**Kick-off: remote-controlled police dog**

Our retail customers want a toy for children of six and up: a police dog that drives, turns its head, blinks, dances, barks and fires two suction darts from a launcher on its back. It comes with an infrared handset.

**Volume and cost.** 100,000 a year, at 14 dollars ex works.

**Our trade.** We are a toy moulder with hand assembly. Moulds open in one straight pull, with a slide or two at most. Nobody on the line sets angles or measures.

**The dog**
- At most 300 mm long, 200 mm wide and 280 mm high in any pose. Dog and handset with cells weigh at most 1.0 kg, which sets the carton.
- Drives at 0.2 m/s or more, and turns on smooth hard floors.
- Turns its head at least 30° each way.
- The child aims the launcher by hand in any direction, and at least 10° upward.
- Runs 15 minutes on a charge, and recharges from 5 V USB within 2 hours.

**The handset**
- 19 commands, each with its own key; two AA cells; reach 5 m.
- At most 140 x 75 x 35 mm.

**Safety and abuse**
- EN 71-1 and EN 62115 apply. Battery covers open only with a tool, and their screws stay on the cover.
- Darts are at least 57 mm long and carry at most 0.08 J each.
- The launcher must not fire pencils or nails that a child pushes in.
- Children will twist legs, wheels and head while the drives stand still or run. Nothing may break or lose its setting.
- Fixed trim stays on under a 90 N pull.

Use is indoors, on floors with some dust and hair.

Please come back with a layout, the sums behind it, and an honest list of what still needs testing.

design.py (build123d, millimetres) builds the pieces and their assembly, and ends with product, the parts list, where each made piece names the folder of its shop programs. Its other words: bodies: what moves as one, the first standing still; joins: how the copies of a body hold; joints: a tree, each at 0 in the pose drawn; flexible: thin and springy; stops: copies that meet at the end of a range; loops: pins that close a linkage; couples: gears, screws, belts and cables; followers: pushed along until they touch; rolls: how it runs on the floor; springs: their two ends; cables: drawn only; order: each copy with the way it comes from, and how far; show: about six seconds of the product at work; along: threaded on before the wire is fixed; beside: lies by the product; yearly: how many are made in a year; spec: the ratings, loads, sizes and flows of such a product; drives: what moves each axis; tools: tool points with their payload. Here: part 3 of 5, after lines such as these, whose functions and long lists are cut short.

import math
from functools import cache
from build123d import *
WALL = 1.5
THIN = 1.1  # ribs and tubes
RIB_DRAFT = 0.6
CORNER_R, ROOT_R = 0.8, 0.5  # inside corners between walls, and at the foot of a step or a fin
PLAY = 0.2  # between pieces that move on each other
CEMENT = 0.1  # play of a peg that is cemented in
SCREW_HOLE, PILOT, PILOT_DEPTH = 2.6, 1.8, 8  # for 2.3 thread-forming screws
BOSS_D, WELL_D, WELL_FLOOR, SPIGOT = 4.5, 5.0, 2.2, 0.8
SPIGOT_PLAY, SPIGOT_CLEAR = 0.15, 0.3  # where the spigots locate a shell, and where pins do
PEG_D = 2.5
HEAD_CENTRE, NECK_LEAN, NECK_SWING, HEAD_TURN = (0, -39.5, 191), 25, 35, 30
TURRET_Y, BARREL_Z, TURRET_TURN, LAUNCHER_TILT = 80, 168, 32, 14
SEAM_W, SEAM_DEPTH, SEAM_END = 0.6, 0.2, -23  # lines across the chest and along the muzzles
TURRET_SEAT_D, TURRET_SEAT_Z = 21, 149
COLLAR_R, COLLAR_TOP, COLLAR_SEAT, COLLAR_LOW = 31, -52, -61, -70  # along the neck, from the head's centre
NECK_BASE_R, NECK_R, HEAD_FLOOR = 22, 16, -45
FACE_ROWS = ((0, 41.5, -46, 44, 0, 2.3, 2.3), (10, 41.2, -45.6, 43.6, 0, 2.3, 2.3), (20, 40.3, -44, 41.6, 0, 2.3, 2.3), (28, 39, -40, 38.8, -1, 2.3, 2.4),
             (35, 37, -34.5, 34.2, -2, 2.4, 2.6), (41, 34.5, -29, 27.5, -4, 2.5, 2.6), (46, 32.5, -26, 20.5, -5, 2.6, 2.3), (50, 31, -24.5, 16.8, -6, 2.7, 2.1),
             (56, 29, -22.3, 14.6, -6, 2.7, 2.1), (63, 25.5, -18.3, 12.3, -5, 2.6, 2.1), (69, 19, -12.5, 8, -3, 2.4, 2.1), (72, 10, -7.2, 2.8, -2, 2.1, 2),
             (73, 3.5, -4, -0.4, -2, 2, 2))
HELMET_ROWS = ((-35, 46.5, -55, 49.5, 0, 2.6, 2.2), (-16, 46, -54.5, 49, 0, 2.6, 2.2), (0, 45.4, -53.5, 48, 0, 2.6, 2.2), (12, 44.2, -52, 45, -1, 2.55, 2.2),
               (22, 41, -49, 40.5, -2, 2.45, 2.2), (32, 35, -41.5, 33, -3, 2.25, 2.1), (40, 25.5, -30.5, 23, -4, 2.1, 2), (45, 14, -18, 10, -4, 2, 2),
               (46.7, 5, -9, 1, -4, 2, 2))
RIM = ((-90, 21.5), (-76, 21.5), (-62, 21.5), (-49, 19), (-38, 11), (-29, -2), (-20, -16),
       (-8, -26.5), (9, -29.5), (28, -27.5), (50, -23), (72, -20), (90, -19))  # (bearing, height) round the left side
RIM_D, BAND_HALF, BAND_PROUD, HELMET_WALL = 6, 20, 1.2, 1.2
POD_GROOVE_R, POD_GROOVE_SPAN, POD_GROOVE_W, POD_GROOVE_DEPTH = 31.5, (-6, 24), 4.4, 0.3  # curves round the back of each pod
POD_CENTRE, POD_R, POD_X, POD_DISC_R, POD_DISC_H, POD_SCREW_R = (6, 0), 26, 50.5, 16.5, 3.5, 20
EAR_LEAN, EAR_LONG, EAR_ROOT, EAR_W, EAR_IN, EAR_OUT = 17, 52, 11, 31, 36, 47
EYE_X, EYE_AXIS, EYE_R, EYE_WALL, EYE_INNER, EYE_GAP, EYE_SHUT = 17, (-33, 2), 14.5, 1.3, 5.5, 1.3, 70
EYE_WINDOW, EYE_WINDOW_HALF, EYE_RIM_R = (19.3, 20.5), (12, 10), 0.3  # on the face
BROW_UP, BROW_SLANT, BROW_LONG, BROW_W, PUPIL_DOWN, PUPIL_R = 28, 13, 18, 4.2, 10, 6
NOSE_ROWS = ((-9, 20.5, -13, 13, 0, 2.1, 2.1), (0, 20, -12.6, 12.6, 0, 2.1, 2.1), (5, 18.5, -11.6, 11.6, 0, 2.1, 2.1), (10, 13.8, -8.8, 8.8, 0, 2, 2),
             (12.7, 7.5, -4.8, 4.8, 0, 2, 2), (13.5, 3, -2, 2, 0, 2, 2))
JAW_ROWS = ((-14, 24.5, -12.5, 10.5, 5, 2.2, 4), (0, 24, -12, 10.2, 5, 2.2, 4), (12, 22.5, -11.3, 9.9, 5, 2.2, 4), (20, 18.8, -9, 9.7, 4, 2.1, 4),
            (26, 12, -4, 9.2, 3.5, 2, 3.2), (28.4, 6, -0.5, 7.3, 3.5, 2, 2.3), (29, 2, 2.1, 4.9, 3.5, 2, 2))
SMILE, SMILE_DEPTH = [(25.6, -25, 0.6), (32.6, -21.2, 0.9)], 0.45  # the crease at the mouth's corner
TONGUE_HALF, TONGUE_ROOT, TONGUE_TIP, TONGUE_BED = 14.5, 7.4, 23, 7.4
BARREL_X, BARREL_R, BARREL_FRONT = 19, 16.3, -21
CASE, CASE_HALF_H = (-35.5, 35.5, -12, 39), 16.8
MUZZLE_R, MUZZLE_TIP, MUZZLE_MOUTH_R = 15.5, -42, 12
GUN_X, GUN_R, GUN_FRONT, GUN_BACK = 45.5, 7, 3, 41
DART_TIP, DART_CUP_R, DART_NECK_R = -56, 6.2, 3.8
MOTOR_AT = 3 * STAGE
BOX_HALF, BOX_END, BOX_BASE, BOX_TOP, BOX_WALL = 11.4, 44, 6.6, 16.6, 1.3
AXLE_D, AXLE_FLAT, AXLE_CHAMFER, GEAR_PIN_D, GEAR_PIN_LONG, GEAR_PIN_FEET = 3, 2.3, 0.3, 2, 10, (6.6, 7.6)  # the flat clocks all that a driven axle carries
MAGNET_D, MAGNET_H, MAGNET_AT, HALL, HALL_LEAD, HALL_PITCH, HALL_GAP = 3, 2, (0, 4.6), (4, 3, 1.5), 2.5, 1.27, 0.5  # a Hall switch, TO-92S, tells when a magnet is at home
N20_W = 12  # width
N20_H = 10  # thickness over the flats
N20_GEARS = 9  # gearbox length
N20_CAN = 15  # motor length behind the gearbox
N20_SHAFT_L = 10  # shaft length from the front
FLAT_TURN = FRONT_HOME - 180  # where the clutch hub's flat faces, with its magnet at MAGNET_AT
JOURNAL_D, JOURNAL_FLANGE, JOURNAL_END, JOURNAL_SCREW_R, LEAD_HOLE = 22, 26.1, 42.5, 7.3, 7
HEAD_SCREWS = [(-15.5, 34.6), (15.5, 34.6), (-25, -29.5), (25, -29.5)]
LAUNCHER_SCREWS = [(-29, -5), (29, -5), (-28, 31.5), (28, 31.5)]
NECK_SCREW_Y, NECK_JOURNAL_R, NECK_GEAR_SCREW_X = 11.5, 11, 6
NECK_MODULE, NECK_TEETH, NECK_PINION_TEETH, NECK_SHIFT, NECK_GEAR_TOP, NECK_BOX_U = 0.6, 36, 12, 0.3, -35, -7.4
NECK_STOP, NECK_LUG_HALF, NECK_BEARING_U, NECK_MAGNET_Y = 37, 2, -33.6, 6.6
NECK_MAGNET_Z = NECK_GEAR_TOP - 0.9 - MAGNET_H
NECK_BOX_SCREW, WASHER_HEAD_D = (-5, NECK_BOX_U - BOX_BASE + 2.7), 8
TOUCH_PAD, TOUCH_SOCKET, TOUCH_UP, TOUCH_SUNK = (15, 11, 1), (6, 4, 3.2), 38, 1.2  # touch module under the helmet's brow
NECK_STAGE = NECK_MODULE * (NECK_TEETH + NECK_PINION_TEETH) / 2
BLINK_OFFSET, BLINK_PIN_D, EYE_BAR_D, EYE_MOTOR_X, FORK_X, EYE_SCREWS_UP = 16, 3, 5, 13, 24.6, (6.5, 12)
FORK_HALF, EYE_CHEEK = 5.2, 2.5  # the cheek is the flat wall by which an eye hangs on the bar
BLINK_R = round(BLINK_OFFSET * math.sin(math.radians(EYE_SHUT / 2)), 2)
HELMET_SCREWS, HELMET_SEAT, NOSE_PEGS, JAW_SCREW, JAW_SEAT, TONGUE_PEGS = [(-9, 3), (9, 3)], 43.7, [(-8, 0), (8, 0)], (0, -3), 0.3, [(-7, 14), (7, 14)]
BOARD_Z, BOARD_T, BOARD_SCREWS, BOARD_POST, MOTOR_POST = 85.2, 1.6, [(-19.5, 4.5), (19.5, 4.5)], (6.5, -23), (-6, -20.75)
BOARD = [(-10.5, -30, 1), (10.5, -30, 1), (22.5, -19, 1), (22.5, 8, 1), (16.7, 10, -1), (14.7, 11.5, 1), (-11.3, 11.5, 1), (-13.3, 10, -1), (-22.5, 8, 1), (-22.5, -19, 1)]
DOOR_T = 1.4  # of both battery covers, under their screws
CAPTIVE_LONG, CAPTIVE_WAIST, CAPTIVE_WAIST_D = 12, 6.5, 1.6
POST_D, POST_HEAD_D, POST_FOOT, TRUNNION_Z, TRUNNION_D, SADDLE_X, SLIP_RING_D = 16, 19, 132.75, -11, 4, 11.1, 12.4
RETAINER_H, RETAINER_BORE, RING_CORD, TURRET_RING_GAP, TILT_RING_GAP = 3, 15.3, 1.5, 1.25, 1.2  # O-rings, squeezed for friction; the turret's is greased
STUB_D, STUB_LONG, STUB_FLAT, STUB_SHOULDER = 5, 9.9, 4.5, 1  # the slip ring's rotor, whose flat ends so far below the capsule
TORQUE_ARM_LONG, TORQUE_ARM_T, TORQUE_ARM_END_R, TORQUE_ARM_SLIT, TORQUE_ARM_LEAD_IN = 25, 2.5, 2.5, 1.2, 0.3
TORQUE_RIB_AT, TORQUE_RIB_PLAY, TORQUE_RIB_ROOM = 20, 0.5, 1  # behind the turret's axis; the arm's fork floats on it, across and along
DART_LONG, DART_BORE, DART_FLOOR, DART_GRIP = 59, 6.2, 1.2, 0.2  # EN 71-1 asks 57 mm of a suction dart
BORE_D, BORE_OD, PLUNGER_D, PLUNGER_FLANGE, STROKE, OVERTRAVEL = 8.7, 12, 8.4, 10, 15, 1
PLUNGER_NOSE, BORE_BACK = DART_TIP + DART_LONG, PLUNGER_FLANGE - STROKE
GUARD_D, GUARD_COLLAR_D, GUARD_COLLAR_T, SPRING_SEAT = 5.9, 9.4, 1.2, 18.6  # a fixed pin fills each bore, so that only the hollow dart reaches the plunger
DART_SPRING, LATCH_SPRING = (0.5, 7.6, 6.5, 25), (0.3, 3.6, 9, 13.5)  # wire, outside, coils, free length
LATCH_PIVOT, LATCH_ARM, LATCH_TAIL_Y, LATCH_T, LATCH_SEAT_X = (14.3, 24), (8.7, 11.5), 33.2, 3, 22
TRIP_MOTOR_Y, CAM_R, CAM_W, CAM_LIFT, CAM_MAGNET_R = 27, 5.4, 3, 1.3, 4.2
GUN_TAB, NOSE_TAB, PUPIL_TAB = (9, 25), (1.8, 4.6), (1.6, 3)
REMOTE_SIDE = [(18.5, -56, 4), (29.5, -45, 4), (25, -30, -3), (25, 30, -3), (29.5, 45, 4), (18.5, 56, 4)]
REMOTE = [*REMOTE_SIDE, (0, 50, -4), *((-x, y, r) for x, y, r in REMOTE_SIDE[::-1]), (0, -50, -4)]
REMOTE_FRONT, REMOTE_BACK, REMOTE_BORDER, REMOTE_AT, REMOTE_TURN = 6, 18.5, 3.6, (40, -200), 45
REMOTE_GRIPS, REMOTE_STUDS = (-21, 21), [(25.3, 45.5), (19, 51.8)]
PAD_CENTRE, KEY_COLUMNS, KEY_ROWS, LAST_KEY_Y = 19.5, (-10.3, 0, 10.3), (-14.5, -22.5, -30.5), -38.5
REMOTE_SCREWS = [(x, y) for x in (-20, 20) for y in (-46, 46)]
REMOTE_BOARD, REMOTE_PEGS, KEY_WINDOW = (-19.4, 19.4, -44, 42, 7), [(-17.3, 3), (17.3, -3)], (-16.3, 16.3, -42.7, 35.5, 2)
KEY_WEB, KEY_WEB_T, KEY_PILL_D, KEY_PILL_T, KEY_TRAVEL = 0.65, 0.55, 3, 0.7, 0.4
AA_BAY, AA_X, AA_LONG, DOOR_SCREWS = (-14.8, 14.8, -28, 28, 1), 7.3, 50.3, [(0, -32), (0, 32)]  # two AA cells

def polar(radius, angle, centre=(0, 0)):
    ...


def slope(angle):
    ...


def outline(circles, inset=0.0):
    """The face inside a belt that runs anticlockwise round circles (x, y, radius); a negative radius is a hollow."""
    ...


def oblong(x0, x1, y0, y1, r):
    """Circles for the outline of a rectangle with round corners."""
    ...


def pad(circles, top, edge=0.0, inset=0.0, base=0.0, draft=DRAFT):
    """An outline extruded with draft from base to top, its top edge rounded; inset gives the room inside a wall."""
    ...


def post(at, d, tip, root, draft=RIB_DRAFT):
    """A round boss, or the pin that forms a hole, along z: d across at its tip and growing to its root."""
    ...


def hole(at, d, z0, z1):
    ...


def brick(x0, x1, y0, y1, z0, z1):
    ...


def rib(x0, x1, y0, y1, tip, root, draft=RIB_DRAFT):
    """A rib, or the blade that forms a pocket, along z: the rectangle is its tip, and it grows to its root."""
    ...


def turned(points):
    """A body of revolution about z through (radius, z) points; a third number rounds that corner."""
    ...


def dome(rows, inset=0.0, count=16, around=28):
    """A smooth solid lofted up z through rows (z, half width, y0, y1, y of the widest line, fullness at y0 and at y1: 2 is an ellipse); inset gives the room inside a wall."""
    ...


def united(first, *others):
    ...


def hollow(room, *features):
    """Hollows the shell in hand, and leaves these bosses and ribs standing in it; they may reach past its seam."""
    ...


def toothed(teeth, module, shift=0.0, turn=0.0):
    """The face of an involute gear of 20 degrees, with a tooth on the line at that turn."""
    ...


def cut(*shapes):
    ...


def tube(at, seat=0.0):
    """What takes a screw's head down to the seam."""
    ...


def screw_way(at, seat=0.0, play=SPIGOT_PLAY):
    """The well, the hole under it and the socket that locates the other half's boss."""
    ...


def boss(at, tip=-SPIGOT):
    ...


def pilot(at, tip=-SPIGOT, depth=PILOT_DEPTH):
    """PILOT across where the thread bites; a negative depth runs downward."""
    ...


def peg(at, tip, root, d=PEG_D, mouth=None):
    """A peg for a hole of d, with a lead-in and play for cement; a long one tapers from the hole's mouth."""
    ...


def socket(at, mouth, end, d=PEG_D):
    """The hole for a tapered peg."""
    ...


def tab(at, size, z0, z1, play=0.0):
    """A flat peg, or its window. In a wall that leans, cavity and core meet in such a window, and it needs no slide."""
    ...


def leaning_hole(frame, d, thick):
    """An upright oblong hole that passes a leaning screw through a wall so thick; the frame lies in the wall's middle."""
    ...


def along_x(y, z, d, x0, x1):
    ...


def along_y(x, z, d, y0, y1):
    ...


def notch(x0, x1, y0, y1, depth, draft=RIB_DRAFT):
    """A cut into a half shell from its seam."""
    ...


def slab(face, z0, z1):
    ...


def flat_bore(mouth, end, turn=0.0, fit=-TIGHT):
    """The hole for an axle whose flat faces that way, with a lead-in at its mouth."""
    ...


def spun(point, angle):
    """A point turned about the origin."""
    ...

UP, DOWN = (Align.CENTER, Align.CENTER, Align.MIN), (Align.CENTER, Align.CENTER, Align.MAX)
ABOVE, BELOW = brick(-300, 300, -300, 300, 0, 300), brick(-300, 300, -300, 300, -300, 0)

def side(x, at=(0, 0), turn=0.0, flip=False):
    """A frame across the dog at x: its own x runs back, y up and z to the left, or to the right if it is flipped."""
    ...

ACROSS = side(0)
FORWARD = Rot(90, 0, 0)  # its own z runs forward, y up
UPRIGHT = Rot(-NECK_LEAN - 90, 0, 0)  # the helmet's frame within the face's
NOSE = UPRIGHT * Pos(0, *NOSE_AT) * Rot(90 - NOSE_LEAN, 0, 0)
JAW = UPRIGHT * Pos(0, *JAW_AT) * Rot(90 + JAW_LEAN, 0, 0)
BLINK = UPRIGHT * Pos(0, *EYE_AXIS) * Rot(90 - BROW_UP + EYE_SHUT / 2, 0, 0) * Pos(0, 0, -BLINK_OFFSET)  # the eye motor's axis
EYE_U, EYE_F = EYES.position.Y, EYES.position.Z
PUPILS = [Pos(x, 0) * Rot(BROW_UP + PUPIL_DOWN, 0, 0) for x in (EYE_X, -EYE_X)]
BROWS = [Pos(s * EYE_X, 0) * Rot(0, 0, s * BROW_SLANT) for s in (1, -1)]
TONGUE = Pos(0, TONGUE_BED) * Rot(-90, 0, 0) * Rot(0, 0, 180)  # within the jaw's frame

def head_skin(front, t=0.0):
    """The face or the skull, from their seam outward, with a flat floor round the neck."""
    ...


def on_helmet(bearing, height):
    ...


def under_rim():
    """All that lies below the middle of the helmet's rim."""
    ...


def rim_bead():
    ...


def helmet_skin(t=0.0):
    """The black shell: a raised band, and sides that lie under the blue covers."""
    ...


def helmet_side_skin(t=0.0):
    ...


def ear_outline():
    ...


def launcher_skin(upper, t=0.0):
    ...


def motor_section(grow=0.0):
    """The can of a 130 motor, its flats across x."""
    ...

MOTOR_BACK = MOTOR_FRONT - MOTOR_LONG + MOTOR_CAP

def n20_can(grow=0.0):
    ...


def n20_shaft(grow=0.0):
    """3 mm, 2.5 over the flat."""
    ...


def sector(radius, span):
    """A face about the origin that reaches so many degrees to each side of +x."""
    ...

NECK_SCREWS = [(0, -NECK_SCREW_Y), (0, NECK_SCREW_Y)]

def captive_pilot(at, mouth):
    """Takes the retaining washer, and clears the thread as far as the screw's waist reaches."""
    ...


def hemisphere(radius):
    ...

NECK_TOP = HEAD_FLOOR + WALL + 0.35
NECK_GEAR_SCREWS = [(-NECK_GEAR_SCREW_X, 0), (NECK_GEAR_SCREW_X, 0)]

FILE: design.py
def neck_skin(t=0.0):
    base, shoulder, top = COLLAR_TOP + 2.6 - t, HEAD_FLOOR - 0.15 - t, NECK_TOP - t
    return turned([(0, COLLAR_TOP), (NECK_BASE_R - t, COLLAR_TOP), (NECK_BASE_R - 0.3 - t, base, 0.8 - t), (NECK_R + 0.1 - t, base), (NECK_R - t, shoulder), (NECK_JOURNAL_R - t, shoulder), (NECK_JOURNAL_R - t, top), (0, top)])


def neck_gear_pilots():
    return [pilot(at, NECK_TOP, -7.4) for at in NECK_GEAR_SCREWS]


def make_neck():
    with BuildPart() as neck:
        add(neck_skin())
        cut(neck_skin(WALL).cut(*(post(at, BOSS_D, COLLAR_TOP, NECK_TOP) for at in (*NECK_SCREWS, *NECK_GEAR_SCREWS))))
        add(post((0, NECK_MAGNET_Y), MAGNET_D - 0.3, NECK_MAGNET_Z, NECK_TOP))  # clocks the gear, and keeps its magnet in
        cut(hole((0, 0), LEAD_HOLE, COLLAR_TOP, 0), *neck_gear_pilots(), *(pilot(at, COLLAR_TOP, 6) for at in NECK_SCREWS))
    return neck.part


def make_neck_gear():
    """Stands still on the neck. Its flange keeps the head on, and the notch in it stops the skull's lug. Straight ahead lies midway between the two edges that its magnet gives."""
    reach = NECK_STOP + math.degrees(math.asin(NECK_LUG_HALF / (NECK_JOURNAL_R + 0.6)))
    with BuildPart() as gear:
        add(hole((0, 0), 2 * NECK_JOURNAL_R + 6, NECK_TOP, NECK_TOP + WALL))
        cut(Rot(0, 0, 90) * slab(sector(20, reach), NECK_TOP, 0).cut(hole((0, 0), 2 * NECK_JOURNAL_R + 0.5, -50, 1)))
        add(slab(toothed(NECK_TEETH, NECK_MODULE, -NECK_SHIFT), NECK_TOP + WALL, NECK_GEAR_TOP))
        cut(pad([(0, 0, 8.8)], NECK_TOP + WALL, ROOT_R, base=NECK_GEAR_TOP + 1, draft=RIB_DRAFT).cut(pad([(0, NECK_MAGNET_Y, 2.7), (0, NECK_MAGNET_Y + 3, 2.7)], NECK_GEAR_TOP + 2, base=NECK_TOP, draft=RIB_DRAFT)))
        cut(hole((0, 0), LEAD_HOLE, -50, 0), *(hole(at, SCREW_HOLE, -50, 0) for at in NECK_GEAR_SCREWS), post((0, NECK_MAGNET_Y), MAGNET_D + 0.05, NECK_MAGNET_Z + MAGNET_H + 0.05, NECK_TOP - 1))
    return gear.part


NECK_PINION_W, NECK_FOOT_D, NECK_FOOT_H, NECK_FOOT_TAPER = 4.8, 3.2, 1.4, 40  # the teeth, and the conical foot under them


def make_neck_pinion():
    """Its foot carries the axle on the neck gear's flange, and keeps the teeth off the head's wall."""
    with BuildPart() as pinion:
        extrude(toothed(NECK_PINION_TEETH, NECK_MODULE, NECK_SHIFT, 180 / NECK_PINION_TEETH), NECK_PINION_W, dir=(0, 0, 1))
        add(post((0, 0), NECK_FOOT_D, NECK_PINION_W + NECK_FOOT_H, NECK_PINION_W, NECK_FOOT_TAPER))
        cut(flat_bore(0, NECK_PINION_W, FLAT_TURN))
    return pinion.part


def make_main_board():
    with BuildPart() as board:
        extrude(outline(BOARD), BOARD_T, dir=(0, 0, 1))
        with Locations(BOARD_SCREWS):
            Hole(1.35)
        with Locations(MOTOR_POST):
            Hole(2.3)
    return board.part


# ---------------------------------------------------------------- Head
NECK_BOX = Pos(NECK_STAGE, NECK_BOX_U) * Rot(90, 0, 0) * Rot(0, 0, 180)  # within the face's frame
NECK_CASE_U = (NECK_BOX_U - BOX_TOP, NECK_BOX_U - BOX_BASE)
EYE_SCREWS, EYE_SEAT = [(0, EYE_U + up) for up in EYE_SCREWS_UP], EYE_F - (EYE_BAR_D + PLAY) / 2


def neck_bore():
    return along_y(0, 0, 2 * NECK_JOURNAL_R + PLAY, HEAD_FLOOR - 1, HEAD_FLOOR + 3)


def touch_notch():
    """Lets the touch module's lead out at the crown."""
    crown = FACE_ROWS[0][3]
    return notch(-2, 2, crown - 4, crown + 1, 2.5)


def neck_shaft_rib():
    """Half of the bearing over the neck's pinion."""
    return rib(NECK_STAGE - 4, NECK_STAGE + 3.5, NECK_BEARING_U, NECK_BEARING_U + WALL, 0, 60).cut(along_y(NECK_STAGE, 0, AXLE_D + PLAY, HEAD_FLOOR, 0))


EYE_COLLAR_END = EYE_F + 8.5  # the collars behind the windows end square, before the sockets thin them out


def eye_window(s, grow, z0, z1, draft):
    """An oval along the pull, narrowest at z0."""
    rims = [Wire([Edge.make_ellipse(EYE_WINDOW_HALF[0] + g, EYE_WINDOW_HALF[1] + g, Plane((s * EYE_WINDOW[0], EYE_WINDOW[1], z)))]) for g, z in ((grow, z0), (grow + abs(z1 - z0) * slope(draft), z1))]
    return Solid.make_loft(rims, ruled=True)


def eye_windows():
    return [eye_window(s, -0.3, EYE_F + 1, 70, 1.5) for s in (-1, 1)]


def eye_sockets():
    return [Pos(x, EYE_U, EYE_F) * Solid.make_sphere(EYE_R + EYE_GAP).rotate(Axis.Z, -90) for x in (-EYE_X, EYE_X)]


def eye_notch():
    return EYE_FRAME * slab(outline([(EYE_U, f, (EYE_BAR_D + PLAY) / 2) for f in (EYE_F, EYE_F - 5)]), -EYE_INNER, EYE_INNER)


def nose_windows():
    return [NOSE * tab(at, NOSE_TAB, 0, 10) for at in NOSE_PEGS]


@cache
def smile_creases():
    return [pad([(s * x, y, r) for x, y, r in SMILE], 25, base=45, draft=RIB_DRAFT).cut(dome(FACE_ROWS, SMILE_DEPTH, 22)) for s in (-1, 1)]


def make_face_shell():
    spot = (JAW * Pos(*JAW_SCREW, JAW_SEAT)).position
    jaw_seat = post((spot.X, spot.Y), 6.5, spot.Z - 4, 60, 2) & JAW * Pos(0, 0, JAW_SEAT) * ABOVE
    bearing = [rib(x - 0.6, x + 0.6, EYE_U - EYE_BAR_D / 2 - 2, EYE_SCREWS[0][1], EYE_SEAT, 70) for x in (-2, 2)]
    posts = [post((x, sum(NECK_CASE_U) / 2), 3.2, BOX_HALF + 0.05, 70) for x in (-24, 21)]  # press the gearbox into the skull
    with BuildPart() as face:
        add(head_skin(True))
        hollow(head_skin(True, WALL), *map(boss, HEAD_SCREWS), *(boss(at, EYE_SEAT) for at in EYE_SCREWS), *bearing, *posts, jaw_seat, neck_shaft_rib(), *(eye_window(s, 1.3, EYE_COLLAR_END, 70, 1.5) for s in (-1, 1)))
        cut(*eye_windows(), *smile_creases())
        cut(*(ball - brick(1 - EYE_INNER, EYE_INNER - 1, -50, 50, 0, 80) for ball in eye_sockets()))
        cut(neck_bore(), touch_notch(), eye_notch(), *nose_windows(), leaning_hole(JAW * Pos(*JAW_SCREW, JAW_SEAT + 1.4), SCREW_HOLE + 0.1, 2.8))
        cut(*(pilot(at, depth=14) for at in HEAD_SCREWS), *(pilot(at, EYE_SEAT, 8) for at in EYE_SCREWS))
        eye_rims = face.faces().sort_by(SortBy.AREA)[-1].inner_wires().sort_by(SortBy.LENGTH)[-2:]
        fillet(eye_rims.edges(), EYE_RIM_R)
    return face.part


HELMET_SEATS = [Pos(*at, HELMET_SEAT) * Rot(NECK_LEAN, 0, 0) for at in HELMET_SCREWS]  # their screws lean with the neck


def helmet_pins():
    """In the skull, measured from its seam."""
    return [(UPRIGHT * seat * post((0, 0), PILOT - 0.06, -7.5, 25)).mirror(Plane.XY) for seat in HELMET_SEATS]


@cache
def skull_half():
    low, high = NECK_CASE_U
    motor_x, motor_u = NECK_STAGE - MOTOR_AT, NECK_BOX_U - MOTOR_BACK + PLAY
    cradles = [rib(x, x + WALL, low - 2.2, high + 2.2, BOX_HALF - 6, 50).cut(notch(x - 2, x + 3, low - 0.05, high + 0.05, BOX_HALF + 0.05)) for x in (-12, 19)]
    motor = rib(motor_x - 10, motor_x + 10, motor_u, motor_u + WALL, 0, 50).cut(Pos(motor_x, motor_u) * FORWARD * slab(motor_section(-0.42), -5, 5))
    lug = rib(-NECK_LUG_HALF, NECK_LUG_HALF, HEAD_FLOOR, NECK_TOP + WALL - PLAY, NECK_JOURNAL_R + 0.45, 25)
    spots = [(UPRIGHT * seat).position for seat in HELMET_SEATS]
    pads = [rib(p.X - 2.6, p.X + 2.6, p.Y - 8.6, 50, -p.Z - 2.6, 50) for p in spots]  # take the helmet's screws
    hall = NECK_GEAR_TOP + HALL_GAP + HALL[2]
    shelf = rib(-HALL[0] / 2, HALL[0] / 2, hall, hall + WALL, NECK_MAGNET_Y - HALL[1] / 2, 50)  # carries the neck's Hall switch
    with BuildPart() as skull:
        add(head_skin(False))
        add([rib(p.X - 2.4, p.X + 2.4, p.Y - 6, p.Y - 0.1, 2.6 - p.Z, 10) for p in spots])  # bear the helmet
        hollow(head_skin(False, WALL), *map(tube, HEAD_SCREWS), *cradles, boss(NECK_BOX_SCREW, 0.1 - BOX_HALF), shelf, motor, *pads, lug, neck_shaft_rib())
        cut(neck_bore(), *map(screw_way, HEAD_SCREWS), pilot(NECK_BOX_SCREW, 0.1 - BOX_HALF, 9), *helmet_pins())
    return skull.part


def make_skull():
    return mirror(skull_half(), Plane.XY)


def seat_on_face(frame):
    return frame.inverse() * dome(FACE_ROWS, -0.1, 22) & brick(-27, 27, -16, 16, -15, 15)


def make_nose():
    with BuildPart() as nose:
        add(dome(NOSE_ROWS, 0, 12, 20))
        cut(dome(NOSE_ROWS, WALL, 12, 20).cut(*(rib(x - 1.1, x + 1.1, y - 3, y + 3, 0, 20) for x, y in NOSE_PEGS)))
        cut(seat_on_face(NOSE))
        add([tab(at, NOSE_TAB, 2, 9, CEMENT) for at in NOSE_PEGS])
    return nose.part


def tongue_outline():
    return [(4 - TONGUE_HALF, -6, 4), (TONGUE_HALF - 4, -6, 4), (TONGUE_HALF - 11.5, TONGUE_TIP - 11, 11), (11.5 - TONGUE_HALF, TONGUE_TIP - 11, 11)]


def tongue_bed():
    return TONGUE * united(pad([(x, y, r + 1.5) for x, y, r in tongue_outline()], 0, base=40, draft=2), *(hole(at, PEG_D, -1.6, 1) for at in TONGUE_PEGS))


def make_jaw():
    with BuildPart() as jaw:
        add(dome(JAW_ROWS, 0, 14, 24))
        cut(dome(JAW_ROWS, WALL, 14, 24).cut(boss(JAW_SCREW, -5), Pos(0, TONGUE_BED - 1.2) * Rot(-89.4, 0, 0) * ABOVE))
        cut(seat_on_face(JAW))
        cut(tongue_bed(), post(JAW_SCREW, PILOT - 0.1, 18, -1))
    return jaw.part


def make_tongue():
    with BuildPart() as tongue:
        add(pad(tongue_outline(), 2.2, 1.6, draft=4))
        cut(Pos(0, TONGUE_ROOT) * Rot(70, 0, 0) * ABOVE)
        add([peg(at, -2.2, 1) for at in TONGUE_PEGS])
    return tongue.part


def eye_skin(t=0.0, cheek=0.0):
    return [Pos(s * EYE_X, 0) * hemisphere(EYE_R - t).rotate(Axis.Z, 90) & rib(s * (EYE_INNER + max(t, cheek) + 0.3), s * 40, -20, 20, 17, 0, 1) for s in (-1, 1)]


BROW_PEGS = [(-4, 0), (4, 0)]


def pupil_windows():
    return [place * tab((0, 0), PUPIL_TAB, EYE_R - 2, EYE_R + 1) for place in PUPILS]


def make_eye_pair():
    """Both eyes, the bar that they turn on, and the fork that the blink crank works."""
    tip = -BLINK_OFFSET - BLINK_R - 2
    with BuildPart() as eyes:
        add(eye_skin())
        fork = rib(FORK_X - 1, FORK_X + 1, -FORK_HALF, FORK_HALF, tip, EYE_R).cut(rib(0, 40, -BLINK_PIN_D / 2, BLINK_PIN_D / 2, BLINK_R - BLINK_OFFSET + 2, tip - 1))
        left, right = eye_skin(EYE_WALL, EYE_CHEEK)[::-1]
        cut(right)
        hollow(left, fork)
        add([along_x(0, 0, EYE_BAR_D, -EYE_INNER - 1.3, EYE_INNER + 1.3), *(along_x(0, 0, EYE_BAR_D + 1.6, s * 3.7, s * (EYE_INNER + 0.6)) for s in (-1, 1))])
        cut(*pupil_windows(), *(place * hole(at, 1.8, EYE_R - 3, EYE_R + 1) for place in BROWS for at in BROW_PEGS))
    return eyes.part


def eye_trim(shape, proud=1.0):
    """A thin piece that lies on an eye."""
    return (shape & hemisphere(EYE_R + proud)).cut(hemisphere(EYE_R + 0.03))


def make_pupil():
    with BuildPart() as pupil:
        add(eye_trim(hole((0, 0), 2 * PUPIL_R, 5, 20)))
        add(tab((0, 0), PUPIL_TAB, EYE_R - 2, EYE_R + 0.5, CEMENT))
    return pupil.part


def make_brow():
    reach = (BROW_LONG - BROW_W) / 2
    with BuildPart() as brow:
        add(eye_trim(slab(outline([(-reach, 0, BROW_W / 2), (reach, 0, BROW_W / 2)]), 5, 20)))
        add([peg(at, EYE_R - 2.6, EYE_R - 0.1, 1.8) for at in BROW_PEGS])
    return brow.part


EYE_FRAME_HALF, EYE_FRAME_T = 3, 2.6
EYE_FRAME = Plane((0, 0, 0), x_dir=(0, 1, 0), z_dir=(1, 0, 0)).location  # within the face's frame: x up, y forward
EYE_MOTOR = BLINK * Pos(EYE_MOTOR_X, 0) * Rot(0, 90, 0) * Rot(0, 0, 90)


def eye_frame_pins():
    return [along_y(u, 0, SCREW_HOLE, EYE_F + 1, EYE_F - 60) for _, u in EYE_SCREWS]


BLINK_HOME = EYE_MOTOR * Rot(0, 0, 180 - EYE_SHUT / 2)  # the crank, with the eyes open
EYE_HALL = BLINK_HOME * Pos(BLINK_R + 0.8, 0, N20_SHAFT_L - 4)

def make_eye_frame():
    """Closes the eyes' bearing, and carries their motor and its Hall switch."""
    motor, hall = EYE_FRAME.inverse() * EYE_MOTOR * Pos(0, 0, -EYE_MOTOR_X), (EYE_FRAME.inverse() * EYE_HALL).position
    u, f = motor.position.X, motor.position.Y
    with BuildPart() as frame:
        add(pad(oblong(EYE_U - 4.5, EYE_SCREWS[1][1] + 2.8, EYE_SEAT - EYE_FRAME_T, EYE_SEAT, 0.5), EYE_FRAME_HALF, draft=RIB_DRAFT))
        add(pad([(u, f, N20_W / 2 + 1.6)], EYE_FRAME_HALF, draft=RIB_DRAFT))
        add(pad([(u + 1, f + 5, 2), (EYE_U - 0.5, EYE_SEAT - 2.4, 2)], EYE_FRAME_HALF, draft=RIB_DRAFT))
        add(pad([(u, f, 2), (hall.X, hall.Y, 2)], EYE_FRAME_HALF, draft=RIB_DRAFT))
        mirror(about=Plane.XY)
        add(post((hall.X, hall.Y), 3.2, hall.Z - HALL[2], EYE_FRAME_HALF))
        cut(motor * slab(n20_can(CEMENT / 2), -5, 5), *eye_frame_pins())
    return frame.part


def make_blink_crank():
    inside = N20_SHAFT_L - 3
    with BuildPart() as crank:
        add(pad([(0, 0, 3), (BLINK_R, 0, 2.7)], inside, base=N20_SHAFT_L, draft=1))
        add(hole((BLINK_R, 0), BLINK_PIN_D - PLAY, N20_SHAFT_L, N20_SHAFT_L + 3))
        cut(slab(n20_shaft(CEMENT / 2), 0, N20_SHAFT_L), hole((BLINK_R, 0), MAGNET_D + CEMENT, 0, inside + MAGNET_H))
    return crank.part


POD_SCREWS = [polar(r, 90 - EAR_LEAN, POD_CENTRE) for r in (POD_SCREW_R, -POD_SCREW_R)]


def pod_bosses(s):
    """On the helmet's left (1) or right (-1)."""
    return [side(0, (y, z)) * post((0, 0), BOSS_D, s * EAR_OUT, s * 34) for y, z in POD_SCREWS]


def pod_pilots(s):
    return [side(s * EAR_OUT, at, 0, s < 0) * pilot((0, 0), 0, -5.5) for at in POD_SCREWS]


def helmet_well(seat, grow, floor):
    x, y, _ = seat.position
    return pad([(x, y - 2, WELL_D / 2 + grow), (x, y - 0.5, WELL_D / 2 + grow)], HELMET_SEAT - 1.9, base=HELMET_SEAT + 9, draft=RIB_DRAFT) & seat * Pos(0, 0, floor) * ABOVE


def helmet_wells():
    return [helmet_well(seat, 0.1, HELMET_WALL) for seat in HELMET_SEATS]


@cache
def rim_land():
    """Fills the groove behind the rim, under the left pod's bosses."""
    (y1, _), (y0, _) = POD_SCREWS
    return brick(42.5, 46.2, y0 - 3, y1 + 3, -28, -20).cut(ACROSS * above_rim(0.12))


def touch_land():
    """The frame of a flat inside the helmet's brow; z points out."""
    low, middle, high = (on_helmet(-90, TOUCH_UP + k) for k in (-1, 0, 1))
    return Plane(middle, x_dir=(1, 0, 0), z_dir=Vector(1, 0, 0).cross(high - low)).location * Pos(0, 0, -TOUCH_SUNK)


TOUCH = touch_land()


def make_helmet():
    with BuildPart() as helmet:
        add([helmet_skin(), *pod_bosses(1), *pod_bosses(-1)])
        cut(under_rim())
        add(rim_bead())
        add([rim_land(), rim_land().mirror(Plane.YZ)])
        cut(helmet_skin(HELMET_WALL).cut(TOUCH * brick(-15, 15, -15, 15, 0, 5), *(helmet_well(seat, THIN + 0.1, 0) for seat in HELMET_SEATS)))
        cut(*helmet_wells(), *(leaning_hole(seat * Pos(0, 0, HELMET_WALL / 2), SCREW_HOLE + 0.1, HELMET_WALL) for seat in HELMET_SEATS), *pod_pilots(1), *pod_pilots(-1))
    return helmet.part


def above_rim(gap):
    """Seen from the side, all that lies so far above the rim."""
    line = [Vector(p.Y, p.Z) for p in (on_helmet(*spot) for spot in RIM)]
    edge = [p + (line[k + 1] - line[k - 1]).normalized().rotate(Axis.Z, 90) * (RIM_D / 2 + gap) for k, p in enumerate(line) if 2 <= k < len(RIM) - 2]
    edge = [edge[0] + (-16, 0), *edge, edge[-1] + (18, 6)]
    corners = [edge[-1], Vector(edge[-1].X, 60), Vector(edge[0].X, 60), edge[0]]
    return slab(Face(Wire([Edge.make_spline(edge), *(Edge.make_line(p, q) for p, q in zip(corners, corners[1:]))])), 0, 60)


EAR = Pos(*POD_CENTRE) * Rot(0, 0, -EAR_LEAN)


def pod_wells():
    return [hole(at, WELL_D - 0.2, EAR_OUT + HELMET_WALL, POD_X + 1) for at in POD_SCREWS]


@cache
def pod_groove():
    start, end = POD_GROOVE_SPAN
    with BuildSketch() as slot:
        SlotArc(Edge.make_three_point_arc(*(polar(POD_GROOVE_R, turn, POD_CENTRE) for turn in (start, (start + end) / 2, end))), POD_GROOVE_W)
    return slab(slot.face(), BAND_HALF + 1, POD_X).cut(ACROSS.inverse() * dome(HELMET_ROWS, POD_GROOVE_DEPTH))


@cache
def helmet_side():
    ear_way = EAR * notch(-EAR_W / 2 - 0.1, EAR_W / 2 + 0.1, EAR_ROOT, 40, EAR_OUT + 0.05) & post(POD_CENTRE, 2 * POD_R - 1, POD_X, 0, 2.5)
    with BuildPart() as cover:
        add(helmet_side_skin())
        hollow(helmet_side_skin(HELMET_WALL), *(post(at, WELL_D + 2 * THIN, EAR_OUT, POD_X) for at in POD_SCREWS))
        add(above_rim(0.25), mode=Mode.INTERSECT)
        cut(ear_way, pod_groove(), *pod_wells(), *(hole(at, SCREW_HOLE, 40, POD_X) for at in POD_SCREWS), hole(POD_CENTRE, PEG_D, 40, POD_X + 1))
    return cover.part


def make_helmet_side_left():
    return helmet_side()


def make_helmet_side_right():
    return mirror(helmet_side(), Plane.XY)


def make_pod_disc():
    r, h = POD_DISC_R, POD_DISC_H
    with BuildPart() as disc:
        add(turned([(0, h), (11.4, h), (11.8, h - 0.4), (r - 0.2, h - 0.5, 2.2), (r, 0), (r - 1.4, 0), (r - 2, h - 1.9), (0, h - 1.6)]))
        add([peg((0, 0), -2.5, 0.5), post((0, 0), 3.2, 0.1, h - 1)])
    return disc.part


EAR_DEEP, EAR_LID_FROM = EAR_OUT - EAR_IN, 31
EAR_PEGS = [(0, EAR_LID_FROM + 5), (0, EAR_LONG - 7)]


def ear_skin(t=0.0):
    return pad(ear_outline(), EAR_DEEP, 2, t, draft=1)


def ear_groove():
    return pad(oblong(-3, 3, 27, EAR_LONG - 5.5, 1), EAR_DEEP - 0.5, base=EAR_DEEP + 1, draft=5)


def under_ear():
    """All that lies below the slanted edge with which the ear rests on the helmet."""
    return Pos(0, EAR_LID_FROM - 1) * Rot(-24, 0, 0) * BELOW


def make_ear():
    with BuildPart() as ear:
        add(ear_skin())
        hollow(ear_skin(WALL), *(boss(at, THIN + 0.2) for at in EAR_PEGS))
        cut(under_ear())
        cut(ear_groove(), hole((0, POD_SCREW_R), BOSS_D + 0.25, 0, 20), *(socket(at, THIN + 0.2, EAR_DEEP - 2) for at in EAR_PEGS))
    return ear.part


def make_ear_back():
    with BuildPart() as back:
        add(slab(outline(ear_outline(), WALL + 0.1), 0.1, THIN + 0.2) & brick(-20, 20, EAR_LID_FROM, 60, 0, 5))
        add([peg(at, 5, 0.5, mouth=THIN + 0.2) for at in EAR_PEGS])
    return back.part

# ---------------------------------------------------------------- Launcher
SIDES = (1, -1)
LATCH_PIVOTS = [(s * LATCH_PIVOT[0], LATCH_PIVOT[1]) for s in SIDES]
TRIP_MOTOR = Pos(0, TRIP_MOTOR_Y) * Rot(-90, 0, 0)
TRIP_CAM = TRIP_MOTOR * Pos(0, 0, LATCH_TAIL_Y - TRIP_MOTOR_Y - CAM_W / 2)
TRIP_HALL_Y = LATCH_TAIL_Y + CAM_W / 2 + HALL_GAP


def launcher_ribs():
    """What both halves have: seats for the bores, the guard pins, the springs and the motor, and the plungers' stops."""
    ribs = []
    for s in SIDES:
        x = s * BARREL_X
        ribs.append(rib(x - 7.2, x + 6.4, BORE_BACK - 5.5, BORE_BACK - 5.5 + THIN, 0, 25).cut(along_y(x, 0, BORE_OD, -20, 0)))
        spring, stop, back = along_y(x, 0, DART_SPRING[1] + 0.4, 0, SPRING_SEAT), PLUNGER_FLANGE + WALL + OVERTRAVEL, SPRING_SEAT + GUARD_COLLAR_T
        ribs.append(rib(x - 5.6, x + 5.6, stop, stop + THIN, 0, 25).cut(spring))
        ribs.append(rib(x - 5.8, x + 5.8, SPRING_SEAT - THIN, back + THIN, 0, 25).cut(spring, along_y(x, 0, GUARD_COLLAR_D + 0.1, SPRING_SEAT - 0.05, back)))
        ribs.append(rib(s * (LATCH_PIVOT[0] - 1), s * (LATCH_PIVOT[0] + 1), back + 0.5, LATCH_PIVOT[1] - 1.5, LATCH_T / 2 + 0.3, 25))
        ribs.append(rib(s * (LATCH_SEAT_X - 2), s * (LATCH_SEAT_X + 1.3), LATCH_TAIL_Y - 3.2, CASE[3], 0, 25).cut(along_x(LATCH_TAIL_Y, 0, LATCH_SPRING[1] + 0.3, 0, s * LATCH_SEAT_X)))
    can = TRIP_MOTOR * slab(n20_can(0.05), -30, -N20_GEARS)
    ribs.append(rib(-6.6, 6.6, TRIP_MOTOR_Y - 12, TRIP_MOTOR_Y - 12 + THIN, 3, 25).cut(can))
    front = rib(-7.2, 7.2, TRIP_MOTOR_Y - 1.5, TRIP_MOTOR_Y + 1.2, 2.4, 25)
    ribs.append(front.cut(brick(-N20_W / 2 - 0.05, N20_W / 2 + 0.05, 0, TRIP_MOTOR_Y + 0.05, 0, N20_H / 2 + 0.05)))
    return ribs


def launcher_notches():
    wall = CASE[1]
    return [*(along_y(s * BARREL_X, 0, BORE_OD + 0.1, BARREL_FRONT - 1, BARREL_FRONT + 3) for s in SIDES),
            *(brick(s * (wall - 2), s * (wall + 1), GUN_TAB[0] - 0.1, GUN_TAB[1] + 0.1, -1, 2.1) for s in SIDES)]


def saddles(tip, z):
    """The ribs that bear the post's trunnions. They squeeze an O-ring on each, so that the launcher keeps its tilt."""
    return [rib(s * SADDLE_X, s * (SADDLE_X + 1.2), -4.5, 4.5, tip, 25).cut(along_x(0, z, TRUNNION_D + PLAY, -20, 20)) for s in SIDES]


def make_launcher_upper():
    stop = rib(-4, 4, TRIP_MOTOR_Y - N20_GEARS - N20_CAN - 1.2, TRIP_MOTOR_Y - N20_GEARS - N20_CAN - 0.1, 2.8, 25)
    braces = [rib(s * (SADDLE_X - 3), s * (SADDLE_X + 0.5), -WALL / 2, WALL / 2, TRUNNION_Z + 6, 25) for s in SIDES]
    with BuildPart() as case:
        add(launcher_skin(True))
        hollow(launcher_skin(True, WALL), *launcher_ribs(), stop, *braces, *saddles(TRUNNION_Z, TRUNNION_Z), *map(boss, LAUNCHER_SCREWS), *(boss(at, LATCH_T / 2 + 0.15) for at in LATCH_PIVOTS))
        cut(*launcher_notches(), *(pilot(at, depth=9) for at in LAUNCHER_SCREWS), *(socket(at, LATCH_T / 2, 13, PEG_D + SPIGOT_PLAY) for at in LATCH_PIVOTS))
    return case.part


@cache
def launcher_lower_half():
    hall_seat = rib(-HALL[1] / 2, HALL[1] / 2, TRIP_HALL_Y + HALL[2], CASE[3], CAM_MAGNET_R - HALL[0] / 2, 25)
    with BuildPart() as case:
        add(launcher_skin(False))
        hollow(launcher_skin(False, WALL), *launcher_ribs(), *saddles(-TRUNNION_Z, -TRUNNION_Z), *map(tube, LAUNCHER_SCREWS), *(post(at, 4, LATCH_T / 2 + 0.15, 25) for at in LATCH_PIVOTS),
               post((0, 1), POST_HEAD_D + 7, CASE_HALF_H - 2.1, 25), hall_seat)
        add([post(at, PEG_D - 0.08, -4, 2) for at in LATCH_PIVOTS])  # carry the latches, and locate the upper half
        cut(*launcher_notches(), *(screw_way(at, play=SPIGOT_CLEAR) for at in LAUNCHER_SCREWS), post_slot())
    return case.part


def post_slot():
    """Its ends stop the launcher on the post, level and at full tilt."""
    r, angle = POST_HEAD_D / 2, math.radians(LAUNCHER_TILT)
    lip = CASE_HALF_H - 0.8
    back = (r + (lip + TRUNNION_Z) * math.sin(angle)) / math.cos(angle) - r
    return united(slab(outline([(0, 0, r), (0, back, r)]), lip - 2, CASE_HALF_H), pad([(0, 0, r + 0.6), (0, 2.5, r + 1.2)], lip, base=CASE_HALF_H + 1))


def make_launcher_lower():
    return mirror(launcher_lower_half(), Plane.XY)


def make_turret_post():
    """z = 0 at its trunnions. The retainer stops on the step at its foot."""
    axis = BARREL_Z + TRUNNION_Z
    seat, foot, r, head = TURRET_SEAT_Z + 0.05 - axis, POST_FOOT - axis, POST_D / 2, POST_HEAD_D / 2
    step, spigot, bore = foot + RETAINER_H, (RETAINER_BORE - CEMENT) / 2, (SLIP_RING_D + CEMENT) / 2
    pin, collar, face = TRUNNION_D / 2, TRUNNION_D / 2 + RING_CORD, SADDLE_X - TILT_RING_GAP
    with BuildPart() as turret:
        add(turned([(bore + 0.04, foot), (spigot - 0.3, foot), (spigot - 0.03, foot + 0.4), (spigot, step), (r - 0.14, step), (r, seat), (head - 0.12, seat), (head, 0), (head - 0.05, 2.7),
                    (head - 2, 2.7), (head - 2.2, seat + 1.5), (bore + 0.16, seat + 1.5), (bore, step + 0.5)]))
        trunnion = turned([(0, head - 1.2), (collar, head - 1.2), (collar, face - 0.04), (pin, face + 0.04), (pin, SADDLE_X + 2), (0, SADDLE_X + 2)])
        add([Rot(0, 90 * s, 0) * trunnion for s in SIDES])
    return turret.part


def make_turret_retainer():
    with BuildPart() as retainer:
        Cylinder(POST_D / 2 + 2, RETAINER_H, align=UP)
        Hole(RETAINER_BORE / 2)
    return retainer.part


def make_torque_arm():
    """Keyed on the slip ring's rotor and forked over a rib of the rump, it takes the ring's drag off the leads. They go in by the slit in its eye."""
    with BuildPart() as arm:
        with BuildSketch():
            add(outline([(0, 0, STUB_D / 2 + WALL), (0, TORQUE_ARM_LONG, TORQUE_ARM_END_R)]))
            add(outline([(0, y, (THIN + TORQUE_RIB_PLAY) / 2) for y in (TORQUE_RIB_AT - TORQUE_RIB_ROOM, TORQUE_ARM_LONG)]), mode=Mode.SUBTRACT)
            Circle((STUB_D + CEMENT) / 2, mode=Mode.SUBTRACT)
            with Locations((0, STUB_FLAT + CEMENT / 2)):
                Rectangle(STUB_D, STUB_D)
        extrude(amount=TORQUE_ARM_T)
        chamfer(arm.faces().sort_by(Axis.Z)[-1].inner_wires().edges(), TORQUE_ARM_LEAD_IN)
        with Locations((0, -STUB_D / 2)):
            Box(TORQUE_ARM_SLIT, STUB_D, TORQUE_ARM_T, align=UP, mode=Mode.SUBTRACT)
        split(bisect_by=Plane.XZ.offset(-TORQUE_ARM_LONG))
    return arm.part


BORE_FLANGE = -BARREL_FRONT - WALL - 0.25  # its front face, ahead of the post
BORE_TIP = -MUZZLE_TIP - 1


def bore_radius(z):
    return BORE_OD / 2 - (z - BORE_FLANGE) * slope(0.5)


def make_bore():
    """z runs forward."""
    r, f, back = BORE_D / 2, BORE_FLANGE, -BORE_BACK
    with BuildPart() as bore:
        add(turned([(r + 0.14, back), (BORE_OD / 2 - 0.14, back), (BORE_OD / 2, f - 1.4), (8, f - 1.4), (8, f), (BORE_OD / 2, f), (bore_radius(BORE_TIP), BORE_TIP, 0.5), (r + 0.21, BORE_TIP), (r, f - 1.4)]))
    return bore.part


def muzzle_skin(t=0.0):
    back, tip, r, mouth = -BARREL_FRONT + 0.05, -MUZZLE_TIP - t, MUZZLE_R - t, MUZZLE_MOUTH_R - t
    return turned([(0, back), (r, back), (r - 0.15, back + 6), (r - 0.9, back + 7), (r - 1.1, tip - 5.5, 1), (mouth + 0.2, tip - 4.6), (mouth, tip, 0.7), (0, tip)])


def make_muzzle():
    back, tip, r, mouth = -BARREL_FRONT + 0.05, -MUZZLE_TIP, MUZZLE_R, MUZZLE_MOUTH_R
    grip, sleeve = bore_radius(tip - 6.7) + CEMENT / 2, tip - 6 - BORE_OD
    with BuildPart() as muzzle:
        add(turned([(r, back), (r - 0.15, back + 6), (r - 0.9, back + 7), (r - 1.1, tip - 5.5, 1), (mouth + 0.2, tip - 4.6), (mouth, tip, 0.7), (mouth - 2.6, tip, 0.7), (mouth - 3.2, tip - 6),
                    (grip, tip - 6), (grip, tip - 7.4), (bore_radius(sleeve) + CEMENT / 2, sleeve), (grip + 1.2, sleeve), (grip + 1.35, tip - 7.4),
                    (r - 2.6, tip - 7.4), (r - 2.4, back + 6.5), (r - 1.6, back + 5.4), (r - 1.5, back)]))
        cut(rib(-r - 1, r + 1, -SEAM_W / 4, SEAM_W / 4, back + 1.5, tip + 1).cut(muzzle_skin(SEAM_DEPTH)))
    return muzzle.part


def make_side_gun():
    """z runs forward from the back of its tab, which lies at -x."""
    front, back, r, long = GUN_TAB[1] - GUN_FRONT, GUN_TAB[1] - GUN_BACK, GUN_R, GUN_TAB[1] - GUN_TAB[0]
    inside = CASE[1] - WALL - 0.2 - GUN_X
    with BuildPart() as gun:
        add(turned([(0, back), (r - 0.4, back, 0.8), (r, 0), (r - 0.2, front - 9), (r - 0.9, front - 8.5), (r - 1, front, 4), (0, front)]))
        add([rib(inside - 0.5, 1 - r, -1.8, 1.8, long, 0), rib(inside - 1.6, inside - 0.2, -3.5, 3.5, long, 0), rib(inside + WALL + 0.45, 1 - r, -2.8, 2.8, long, 0)])  # the case's wall lies between head and shoulder
        add([Rot(0, 0, turn) * rib(r - 1, r + 3, -1.5, 1.5, back + 2, 0, 1) for turn in (0, 90, -90)])  # fins
        cut(post((0, 0), 2 * r - 5, front - 2, back - 1, 0.8))
    return gun.part


PLUNGER_LONG = PLUNGER_FLANGE + WALL - PLUNGER_NOSE


GUARD_TIP = BORE_TIP - 3 - DART_FLOOR - 0.8  # ahead of the post


def guard_radius(z):
    return GUARD_D / 2 - (z + PLUNGER_NOSE) * slope(0.5)


def guard_cores():
    """From its back and from its tip."""
    web = GUARD_TIP - 22
    return [post((0, 0), 3.1, web - WALL, -SPRING_SEAT - GUARD_COLLAR_T - 1, 0.5), post((0, 0), 2.7, web, GUARD_TIP + 1, 0.5)]


def make_guard_pin():
    """z runs forward. It leaves a ring of 1.6 mm in the bore, ; its collar seats the spring."""
    seat, back, collar, tip = -SPRING_SEAT, -SPRING_SEAT - GUARD_COLLAR_T, GUARD_COLLAR_D / 2, guard_radius(GUARD_TIP)
    with BuildPart() as pin:
        add(turned([(0, back), (collar, back), (collar, seat), (guard_radius(seat), seat), (tip, GUARD_TIP - 1), (tip - 0.4, GUARD_TIP), (0, GUARD_TIP)]))
        cut(*guard_cores())
    return pin.part


def make_plunger():
    """A sleeve on the guard pin; z runs forward from its back."""
    r, bore = PLUNGER_D / 2, guard_radius(-SPRING_SEAT) + 0.03
    with BuildPart() as plunger:
        add(turned([(bore + 0.09, 0), (6.1, 0), (6.1, WALL), (r + 0.05, WALL), (r - 0.03, PLUNGER_LONG, 0.4), (bore, PLUNGER_LONG)]))
    return plunger.part


def make_latch():
    """For the left barrel; the right one is the same piece turned over. Its pivot lies outside its catch, so that the plunger draws it shut."""
    (inside, outside), tip = LATCH_ARM, BARREL_X - PLUNGER_D / 2 - 0.35
    catch, tail = PLUNGER_FLANGE, LATCH_TAIL_Y
    corners = [(outside - 1.1, catch - 4.2), (outside, catch - 4.2), (tip, catch - 0.9), (tip, catch), (outside, catch),
               (outside, tail + 1.9), (CAM_R, tail + 1.9), (CAM_R, tail - 1.9), (inside, tail - 1.9), (inside, catch)]
    x, y = LATCH_PIVOT
    with BuildPart() as latch:
        with BuildSketch(Plane.XY.offset(-LATCH_T / 2)):
            Polygon(*((u - x, v - y) for u, v in corners), align=None)
            add(outline([(outside - x, 0, 2.7), (0, 0, 2.7)]))
            Circle(PEG_D / 2 + 0.06, mode=Mode.SUBTRACT)
        extrude(amount=LATCH_T)
        add(along_x(tail - y, 0, 2.6, outside - x - 0.9, outside - x + 2.1))  # takes the spring
    return latch.part


def make_trip_cam():
    """Turns one way only, and only to fire: half a turn trips the left latch, and the next half trips the right one and ends at the magnet."""
    with BuildPart() as cam:
        extrude(outline([(0, 0, CAM_R), (0, CAM_R + CAM_LIFT - 3, 3)]), CAM_W, dir=(0, 0, 1))
        cut(slab(n20_shaft(CEMENT / 2), -1, 6), hole((0, CAM_MAGNET_R), MAGNET_D + CEMENT, CAM_W - MAGNET_H, CAM_W))
    return cam.part


DART_STEM_LONG, DART_OUT = BORE_TIP - 3 + PLUNGER_NOSE, BORE_TIP + 2 + PLUNGER_NOSE
DART_CUP_LONG = DART_LONG - DART_STEM_LONG


def dart_spigot():
    return post((0, 0), 3.2, DART_CUP_LONG - 5.5, -0.5)


def make_dart_stem():
    r, bore, floor, taper = PLUNGER_D / 2, DART_BORE / 2, DART_STEM_LONG - DART_FLOOR, DART_STEM_LONG * slope(0.5)
    with BuildPart() as stem:
        add(turned([(bore + 0.2, 0), (r, 0), (r - taper, DART_STEM_LONG), (0, DART_STEM_LONG), (0, floor), (bore - taper, floor), (bore, 0.6)]))
        add(Pos(0, 0, DART_STEM_LONG) * dart_spigot())
    return stem.part


ALONG_DART = Rot(0, 90, 0)


def make_dart_cup():
    """Moulded over the stem, along x. Four soft pips grip the bore's mouth, so that the dart stays in until it is fired."""
    long, pip = DART_CUP_LONG, 1.2
    with BuildPart() as cup:
        add(ALONG_DART * turned([(0, 0), (DART_NECK_R, 0), (DART_NECK_R, long - 4, 3), (DART_CUP_R, long - 0.7), (DART_CUP_R, long), (DART_CUP_R - 0.6, long), (2.5, long - 2.6, 3), (0, long - 2.9)]))
        with Locations([(1.5, *polar(BORE_D / 2 + 0.2 + DART_GRIP - pip, 90 * k)) for k in range(4)]):
            Sphere(pip, rotation=(0, 90, 0))
        cut(ALONG_DART * dart_spigot())
    return cup.part


# ---------------------------------------------------------------- Remote control: z comes out of its face
REMOTE_BOARD_Z = REMOTE_FRONT - WALL - BOARD_T
REMOTE_LAMP = Pos(0, 43.2) * Rot(-90, 0, 0)
PLATE_PEGS = [(sx * REMOTE_STUDS[0][0], sy * REMOTE_STUDS[0][1]) for sx in SIDES for sy in SIDES]
KEY_SPOTS = [(0, PAD_CENTRE), *(polar(9.3, 90 * k, (0, PAD_CENTRE)) for k in range(4)), *((10.7 * sx, PAD_CENTRE + 10.1 * sy) for sx in SIDES for sy in SIDES),
             *((x, y) for y in KEY_ROWS for x in KEY_COLUMNS), (0, LAST_KEY_Y)]


def key_outlines():
    """The stop key, four arrows, four corner keys and ten others."""
    arrow = [(7.6, -3.6, 1.2), (10, -2.8, 1.8), (10, 2.8, 1.8), (7.6, 3.6, 1.2)]
    corner = [(14.1, 8.6, 0.8), (9.2, 13.7, 0.8), (9.2, 8.6, 0.8)]
    keys = [[(0, PAD_CENTRE, 4.4)], *([(*(a + b for a, b in zip(spun((x, y), 90 * k), (0, PAD_CENTRE))), r) for x, y, r in arrow] for k in range(4))]
    keys += [[(sx * x, PAD_CENTRE + sy * y, r) for x, y, r in corner[::sx * sy]] for sx in SIDES for sy in SIDES]
    return keys + [[(x - 1.5, y, 2.7), (x + 1.5, y, 2.7)] for x, y in KEY_SPOTS[9:]]


def remote_skin(depth, t=0.0):
    body = pad(REMOTE, depth, 2, t)
    if t >= WALL:
        return body
    edge = REMOTE_SIDE[2][0] + REMOTE_SIDE[2][2]
    return united(body, *(pad(oblong(s * (edge - 1.2) - 2.6, s * (edge - 1.2) + 2.6, y - 8.5, y + 8.5, 1.4), min(depth + 1.4, 10), 0.9, t) for s in SIDES for y in REMOTE_GRIPS))


def lamp_notch():
    return REMOTE_LAMP * hole((0, 0), 3, 0, 6)


def make_remote_front():
    with BuildPart() as front:
        add(remote_skin(REMOTE_FRONT))
        hollow(remote_skin(REMOTE_FRONT, WALL), *(boss(at, -3 - SPIGOT) for at in REMOTE_SCREWS))
        add([hole(at, 1.8, REMOTE_BOARD_Z, REMOTE_FRONT - 1) for at in REMOTE_PEGS])
        cut(slab(outline(oblong(*KEY_WINDOW)), 0, 10), lamp_notch(), *(pilot(at, -3 - SPIGOT) for at in REMOTE_SCREWS), *(hole(at, PEG_D + PLAY, 2, 10) for at in PLATE_PEGS))
    return front.part


def make_remote_plate():
    border = [(x, y, max(r - REMOTE_BORDER, 0.5) if r > 0 else r - REMOTE_BORDER) for x, y, r in REMOTE]
    with BuildPart() as plate:
        extrude(outline(border), 1.1, dir=(0, 0, 1))
        add([pad([(sx * x, sy * y, 1.6)], 1.7, 0.4, base=0.8, draft=10) for x, y in REMOTE_STUDS for sx in SIDES for sy in SIDES])
        add(pad([(-8, -2, 0.7), (8, -2, 0.7)], 1.5, base=0.8, draft=10))
        add([peg(at, -2.4, 0.5) for at in PLATE_PEGS])
        cut(*(slab(outline(key, -0.15), -1, 2) for key in key_outlines()))
    return plate.part


def make_keypad():
    """Each key hangs in a thin web, and the carbon pill that is moulded into it stands clear of the board until it is pressed."""
    with BuildPart() as keypad:
        extrude(outline(oblong(*KEY_WINDOW), 0.1), WALL, dir=(0, 0, 1))
        add([pad(key, WALL + 2.4, base=WALL, draft=2) for key in key_outlines()])
        cut(*(slab(outline(key, -KEY_WEB), -1, WALL - KEY_WEB_T) for key in key_outlines()))
        cut(*(hole(at, KEY_PILL_D, KEY_TRAVEL, KEY_TRAVEL + KEY_PILL_T) for at in KEY_SPOTS))
    return keypad.part


DOOR = (AA_BAY[0] - 2, AA_BAY[1] + 2, DOOR_SCREWS[0][1] - 3.5, DOOR_SCREWS[1][1] + 3.5, 3)
AA_FLOOR, CONTACT_W, CONTACT_T = 1.4, 11, 1.5


def aa_bay():
    """In the back, measured from its seam; slots at the ends hold the contacts."""
    x0, x1, y0, y1, r = AA_BAY
    top, plate = REMOTE_BACK + 1, CONTACT_W / 2 + 0.05
    room = pad(oblong(x0 - 0.2, x1 + 0.2, y0 + 2.9, y1 - 2.9, r), AA_FLOOR, base=top, draft=RIB_DRAFT)
    slots = [rib(a - plate, b + plate, s * (y1 - CONTACT_T - 0.05), s * y1, AA_FLOOR, top) for s, a, b in ((1, AA_X, AA_X), (1, -AA_X, -AA_X), (-1, -AA_X, AA_X))]
    throats = [rib(x - 3.9, x + 3.9, s * (y1 - 4), s * (y1 - 0.5), AA_FLOOR, top) for s in SIDES for x in (AA_X, -AA_X)]
    return united(room, *slots, *throats, slab(outline(oblong(*DOOR), -0.15), REMOTE_BACK - DOOR_T, top), *(captive_pilot(at, REMOTE_BACK - DOOR_T) for at in DOOR_SCREWS))

@cache
def remote_back_half():
    x0, x1, y0, y1, r = AA_BAY
    bay = pad(oblong(x0 - WALL, x1 + WALL, y0 - WALL, y1 + WALL, r + 1), 0.1, base=REMOTE_BACK, draft=RIB_DRAFT)
    ledge = slab(outline(oblong(*DOOR), -1.3), REMOTE_BACK - DOOR_T - 1.3, REMOTE_BACK)
    lugs = [pad([(x, y, BOSS_D / 2 + 0.5), (x, y * 0.85, BOSS_D / 2 + 0.5)], REMOTE_BACK - DOOR_T - CAPTIVE_LONG - 0.6, base=REMOTE_BACK, draft=1) for x, y in DOOR_SCREWS]
    with BuildPart() as back:
        add(remote_skin(REMOTE_BACK))
        hollow(remote_skin(REMOTE_BACK, WALL), bay, ledge, *lugs, *(tube(at, 3) for at in REMOTE_SCREWS), rib(-0.6, 0.6, 41.2, 43.05, -1.6, 30))  # the last keeps the lamp in its notch
        add([post(at, 2.6, -REMOTE_BOARD_Z, 0.5) for at in REMOTE_POSTS])  # bear the board
        cut(aa_bay(), lamp_notch(), *(screw_way(at, 3) for at in REMOTE_SCREWS), *(hole((s * AA_X, y1 - 1.8), 2.4, -1, 3) for s in SIDES))
    return back.part


REMOTE_POSTS = [(s * 14, y) for s in SIDES for y in (-26, 0, 22)]


def make_remote_back():
    return mirror(remote_back_half(), Plane.XY)


def make_remote_door():
    with BuildPart() as door:
        extrude(outline(oblong(*DOOR)), DOOR_T, dir=(0, 0, 1))
        with Locations(DOOR_SCREWS):
            Hole(SCREW_HOLE / 2)
    return door.part


def make_remote_board():
    with BuildPart() as board:
        extrude(outline(oblong(*REMOTE_BOARD)), BOARD_T, dir=(0, 0, 1))
        with Locations(REMOTE_PEGS):
            Hole(1)
    return board.part


def make_remote_lamp():
    with BuildPart() as lamp:
        add(turned([(0, 0), (1.9, 0), (1.9, 1), (1.5, 1), (1.5, 5.2, 1.4), (0, 5.2)]))
    return lamp.part


def make_aa_cell():
    with BuildPart() as cell:
        add(turned([(0, 0), (7.15, 0, 0.4), (7.15, AA_LONG - 1.2, 0.4), (2.55, AA_LONG - 1.2), (2.55, AA_LONG), (0, AA_LONG)]))
    return cell.part


AA_PLUS, AA_MINUS = 2, 2 * AA_BAY[3] - AA_LONG - 2  # how far the contacts stand off the bay's ends
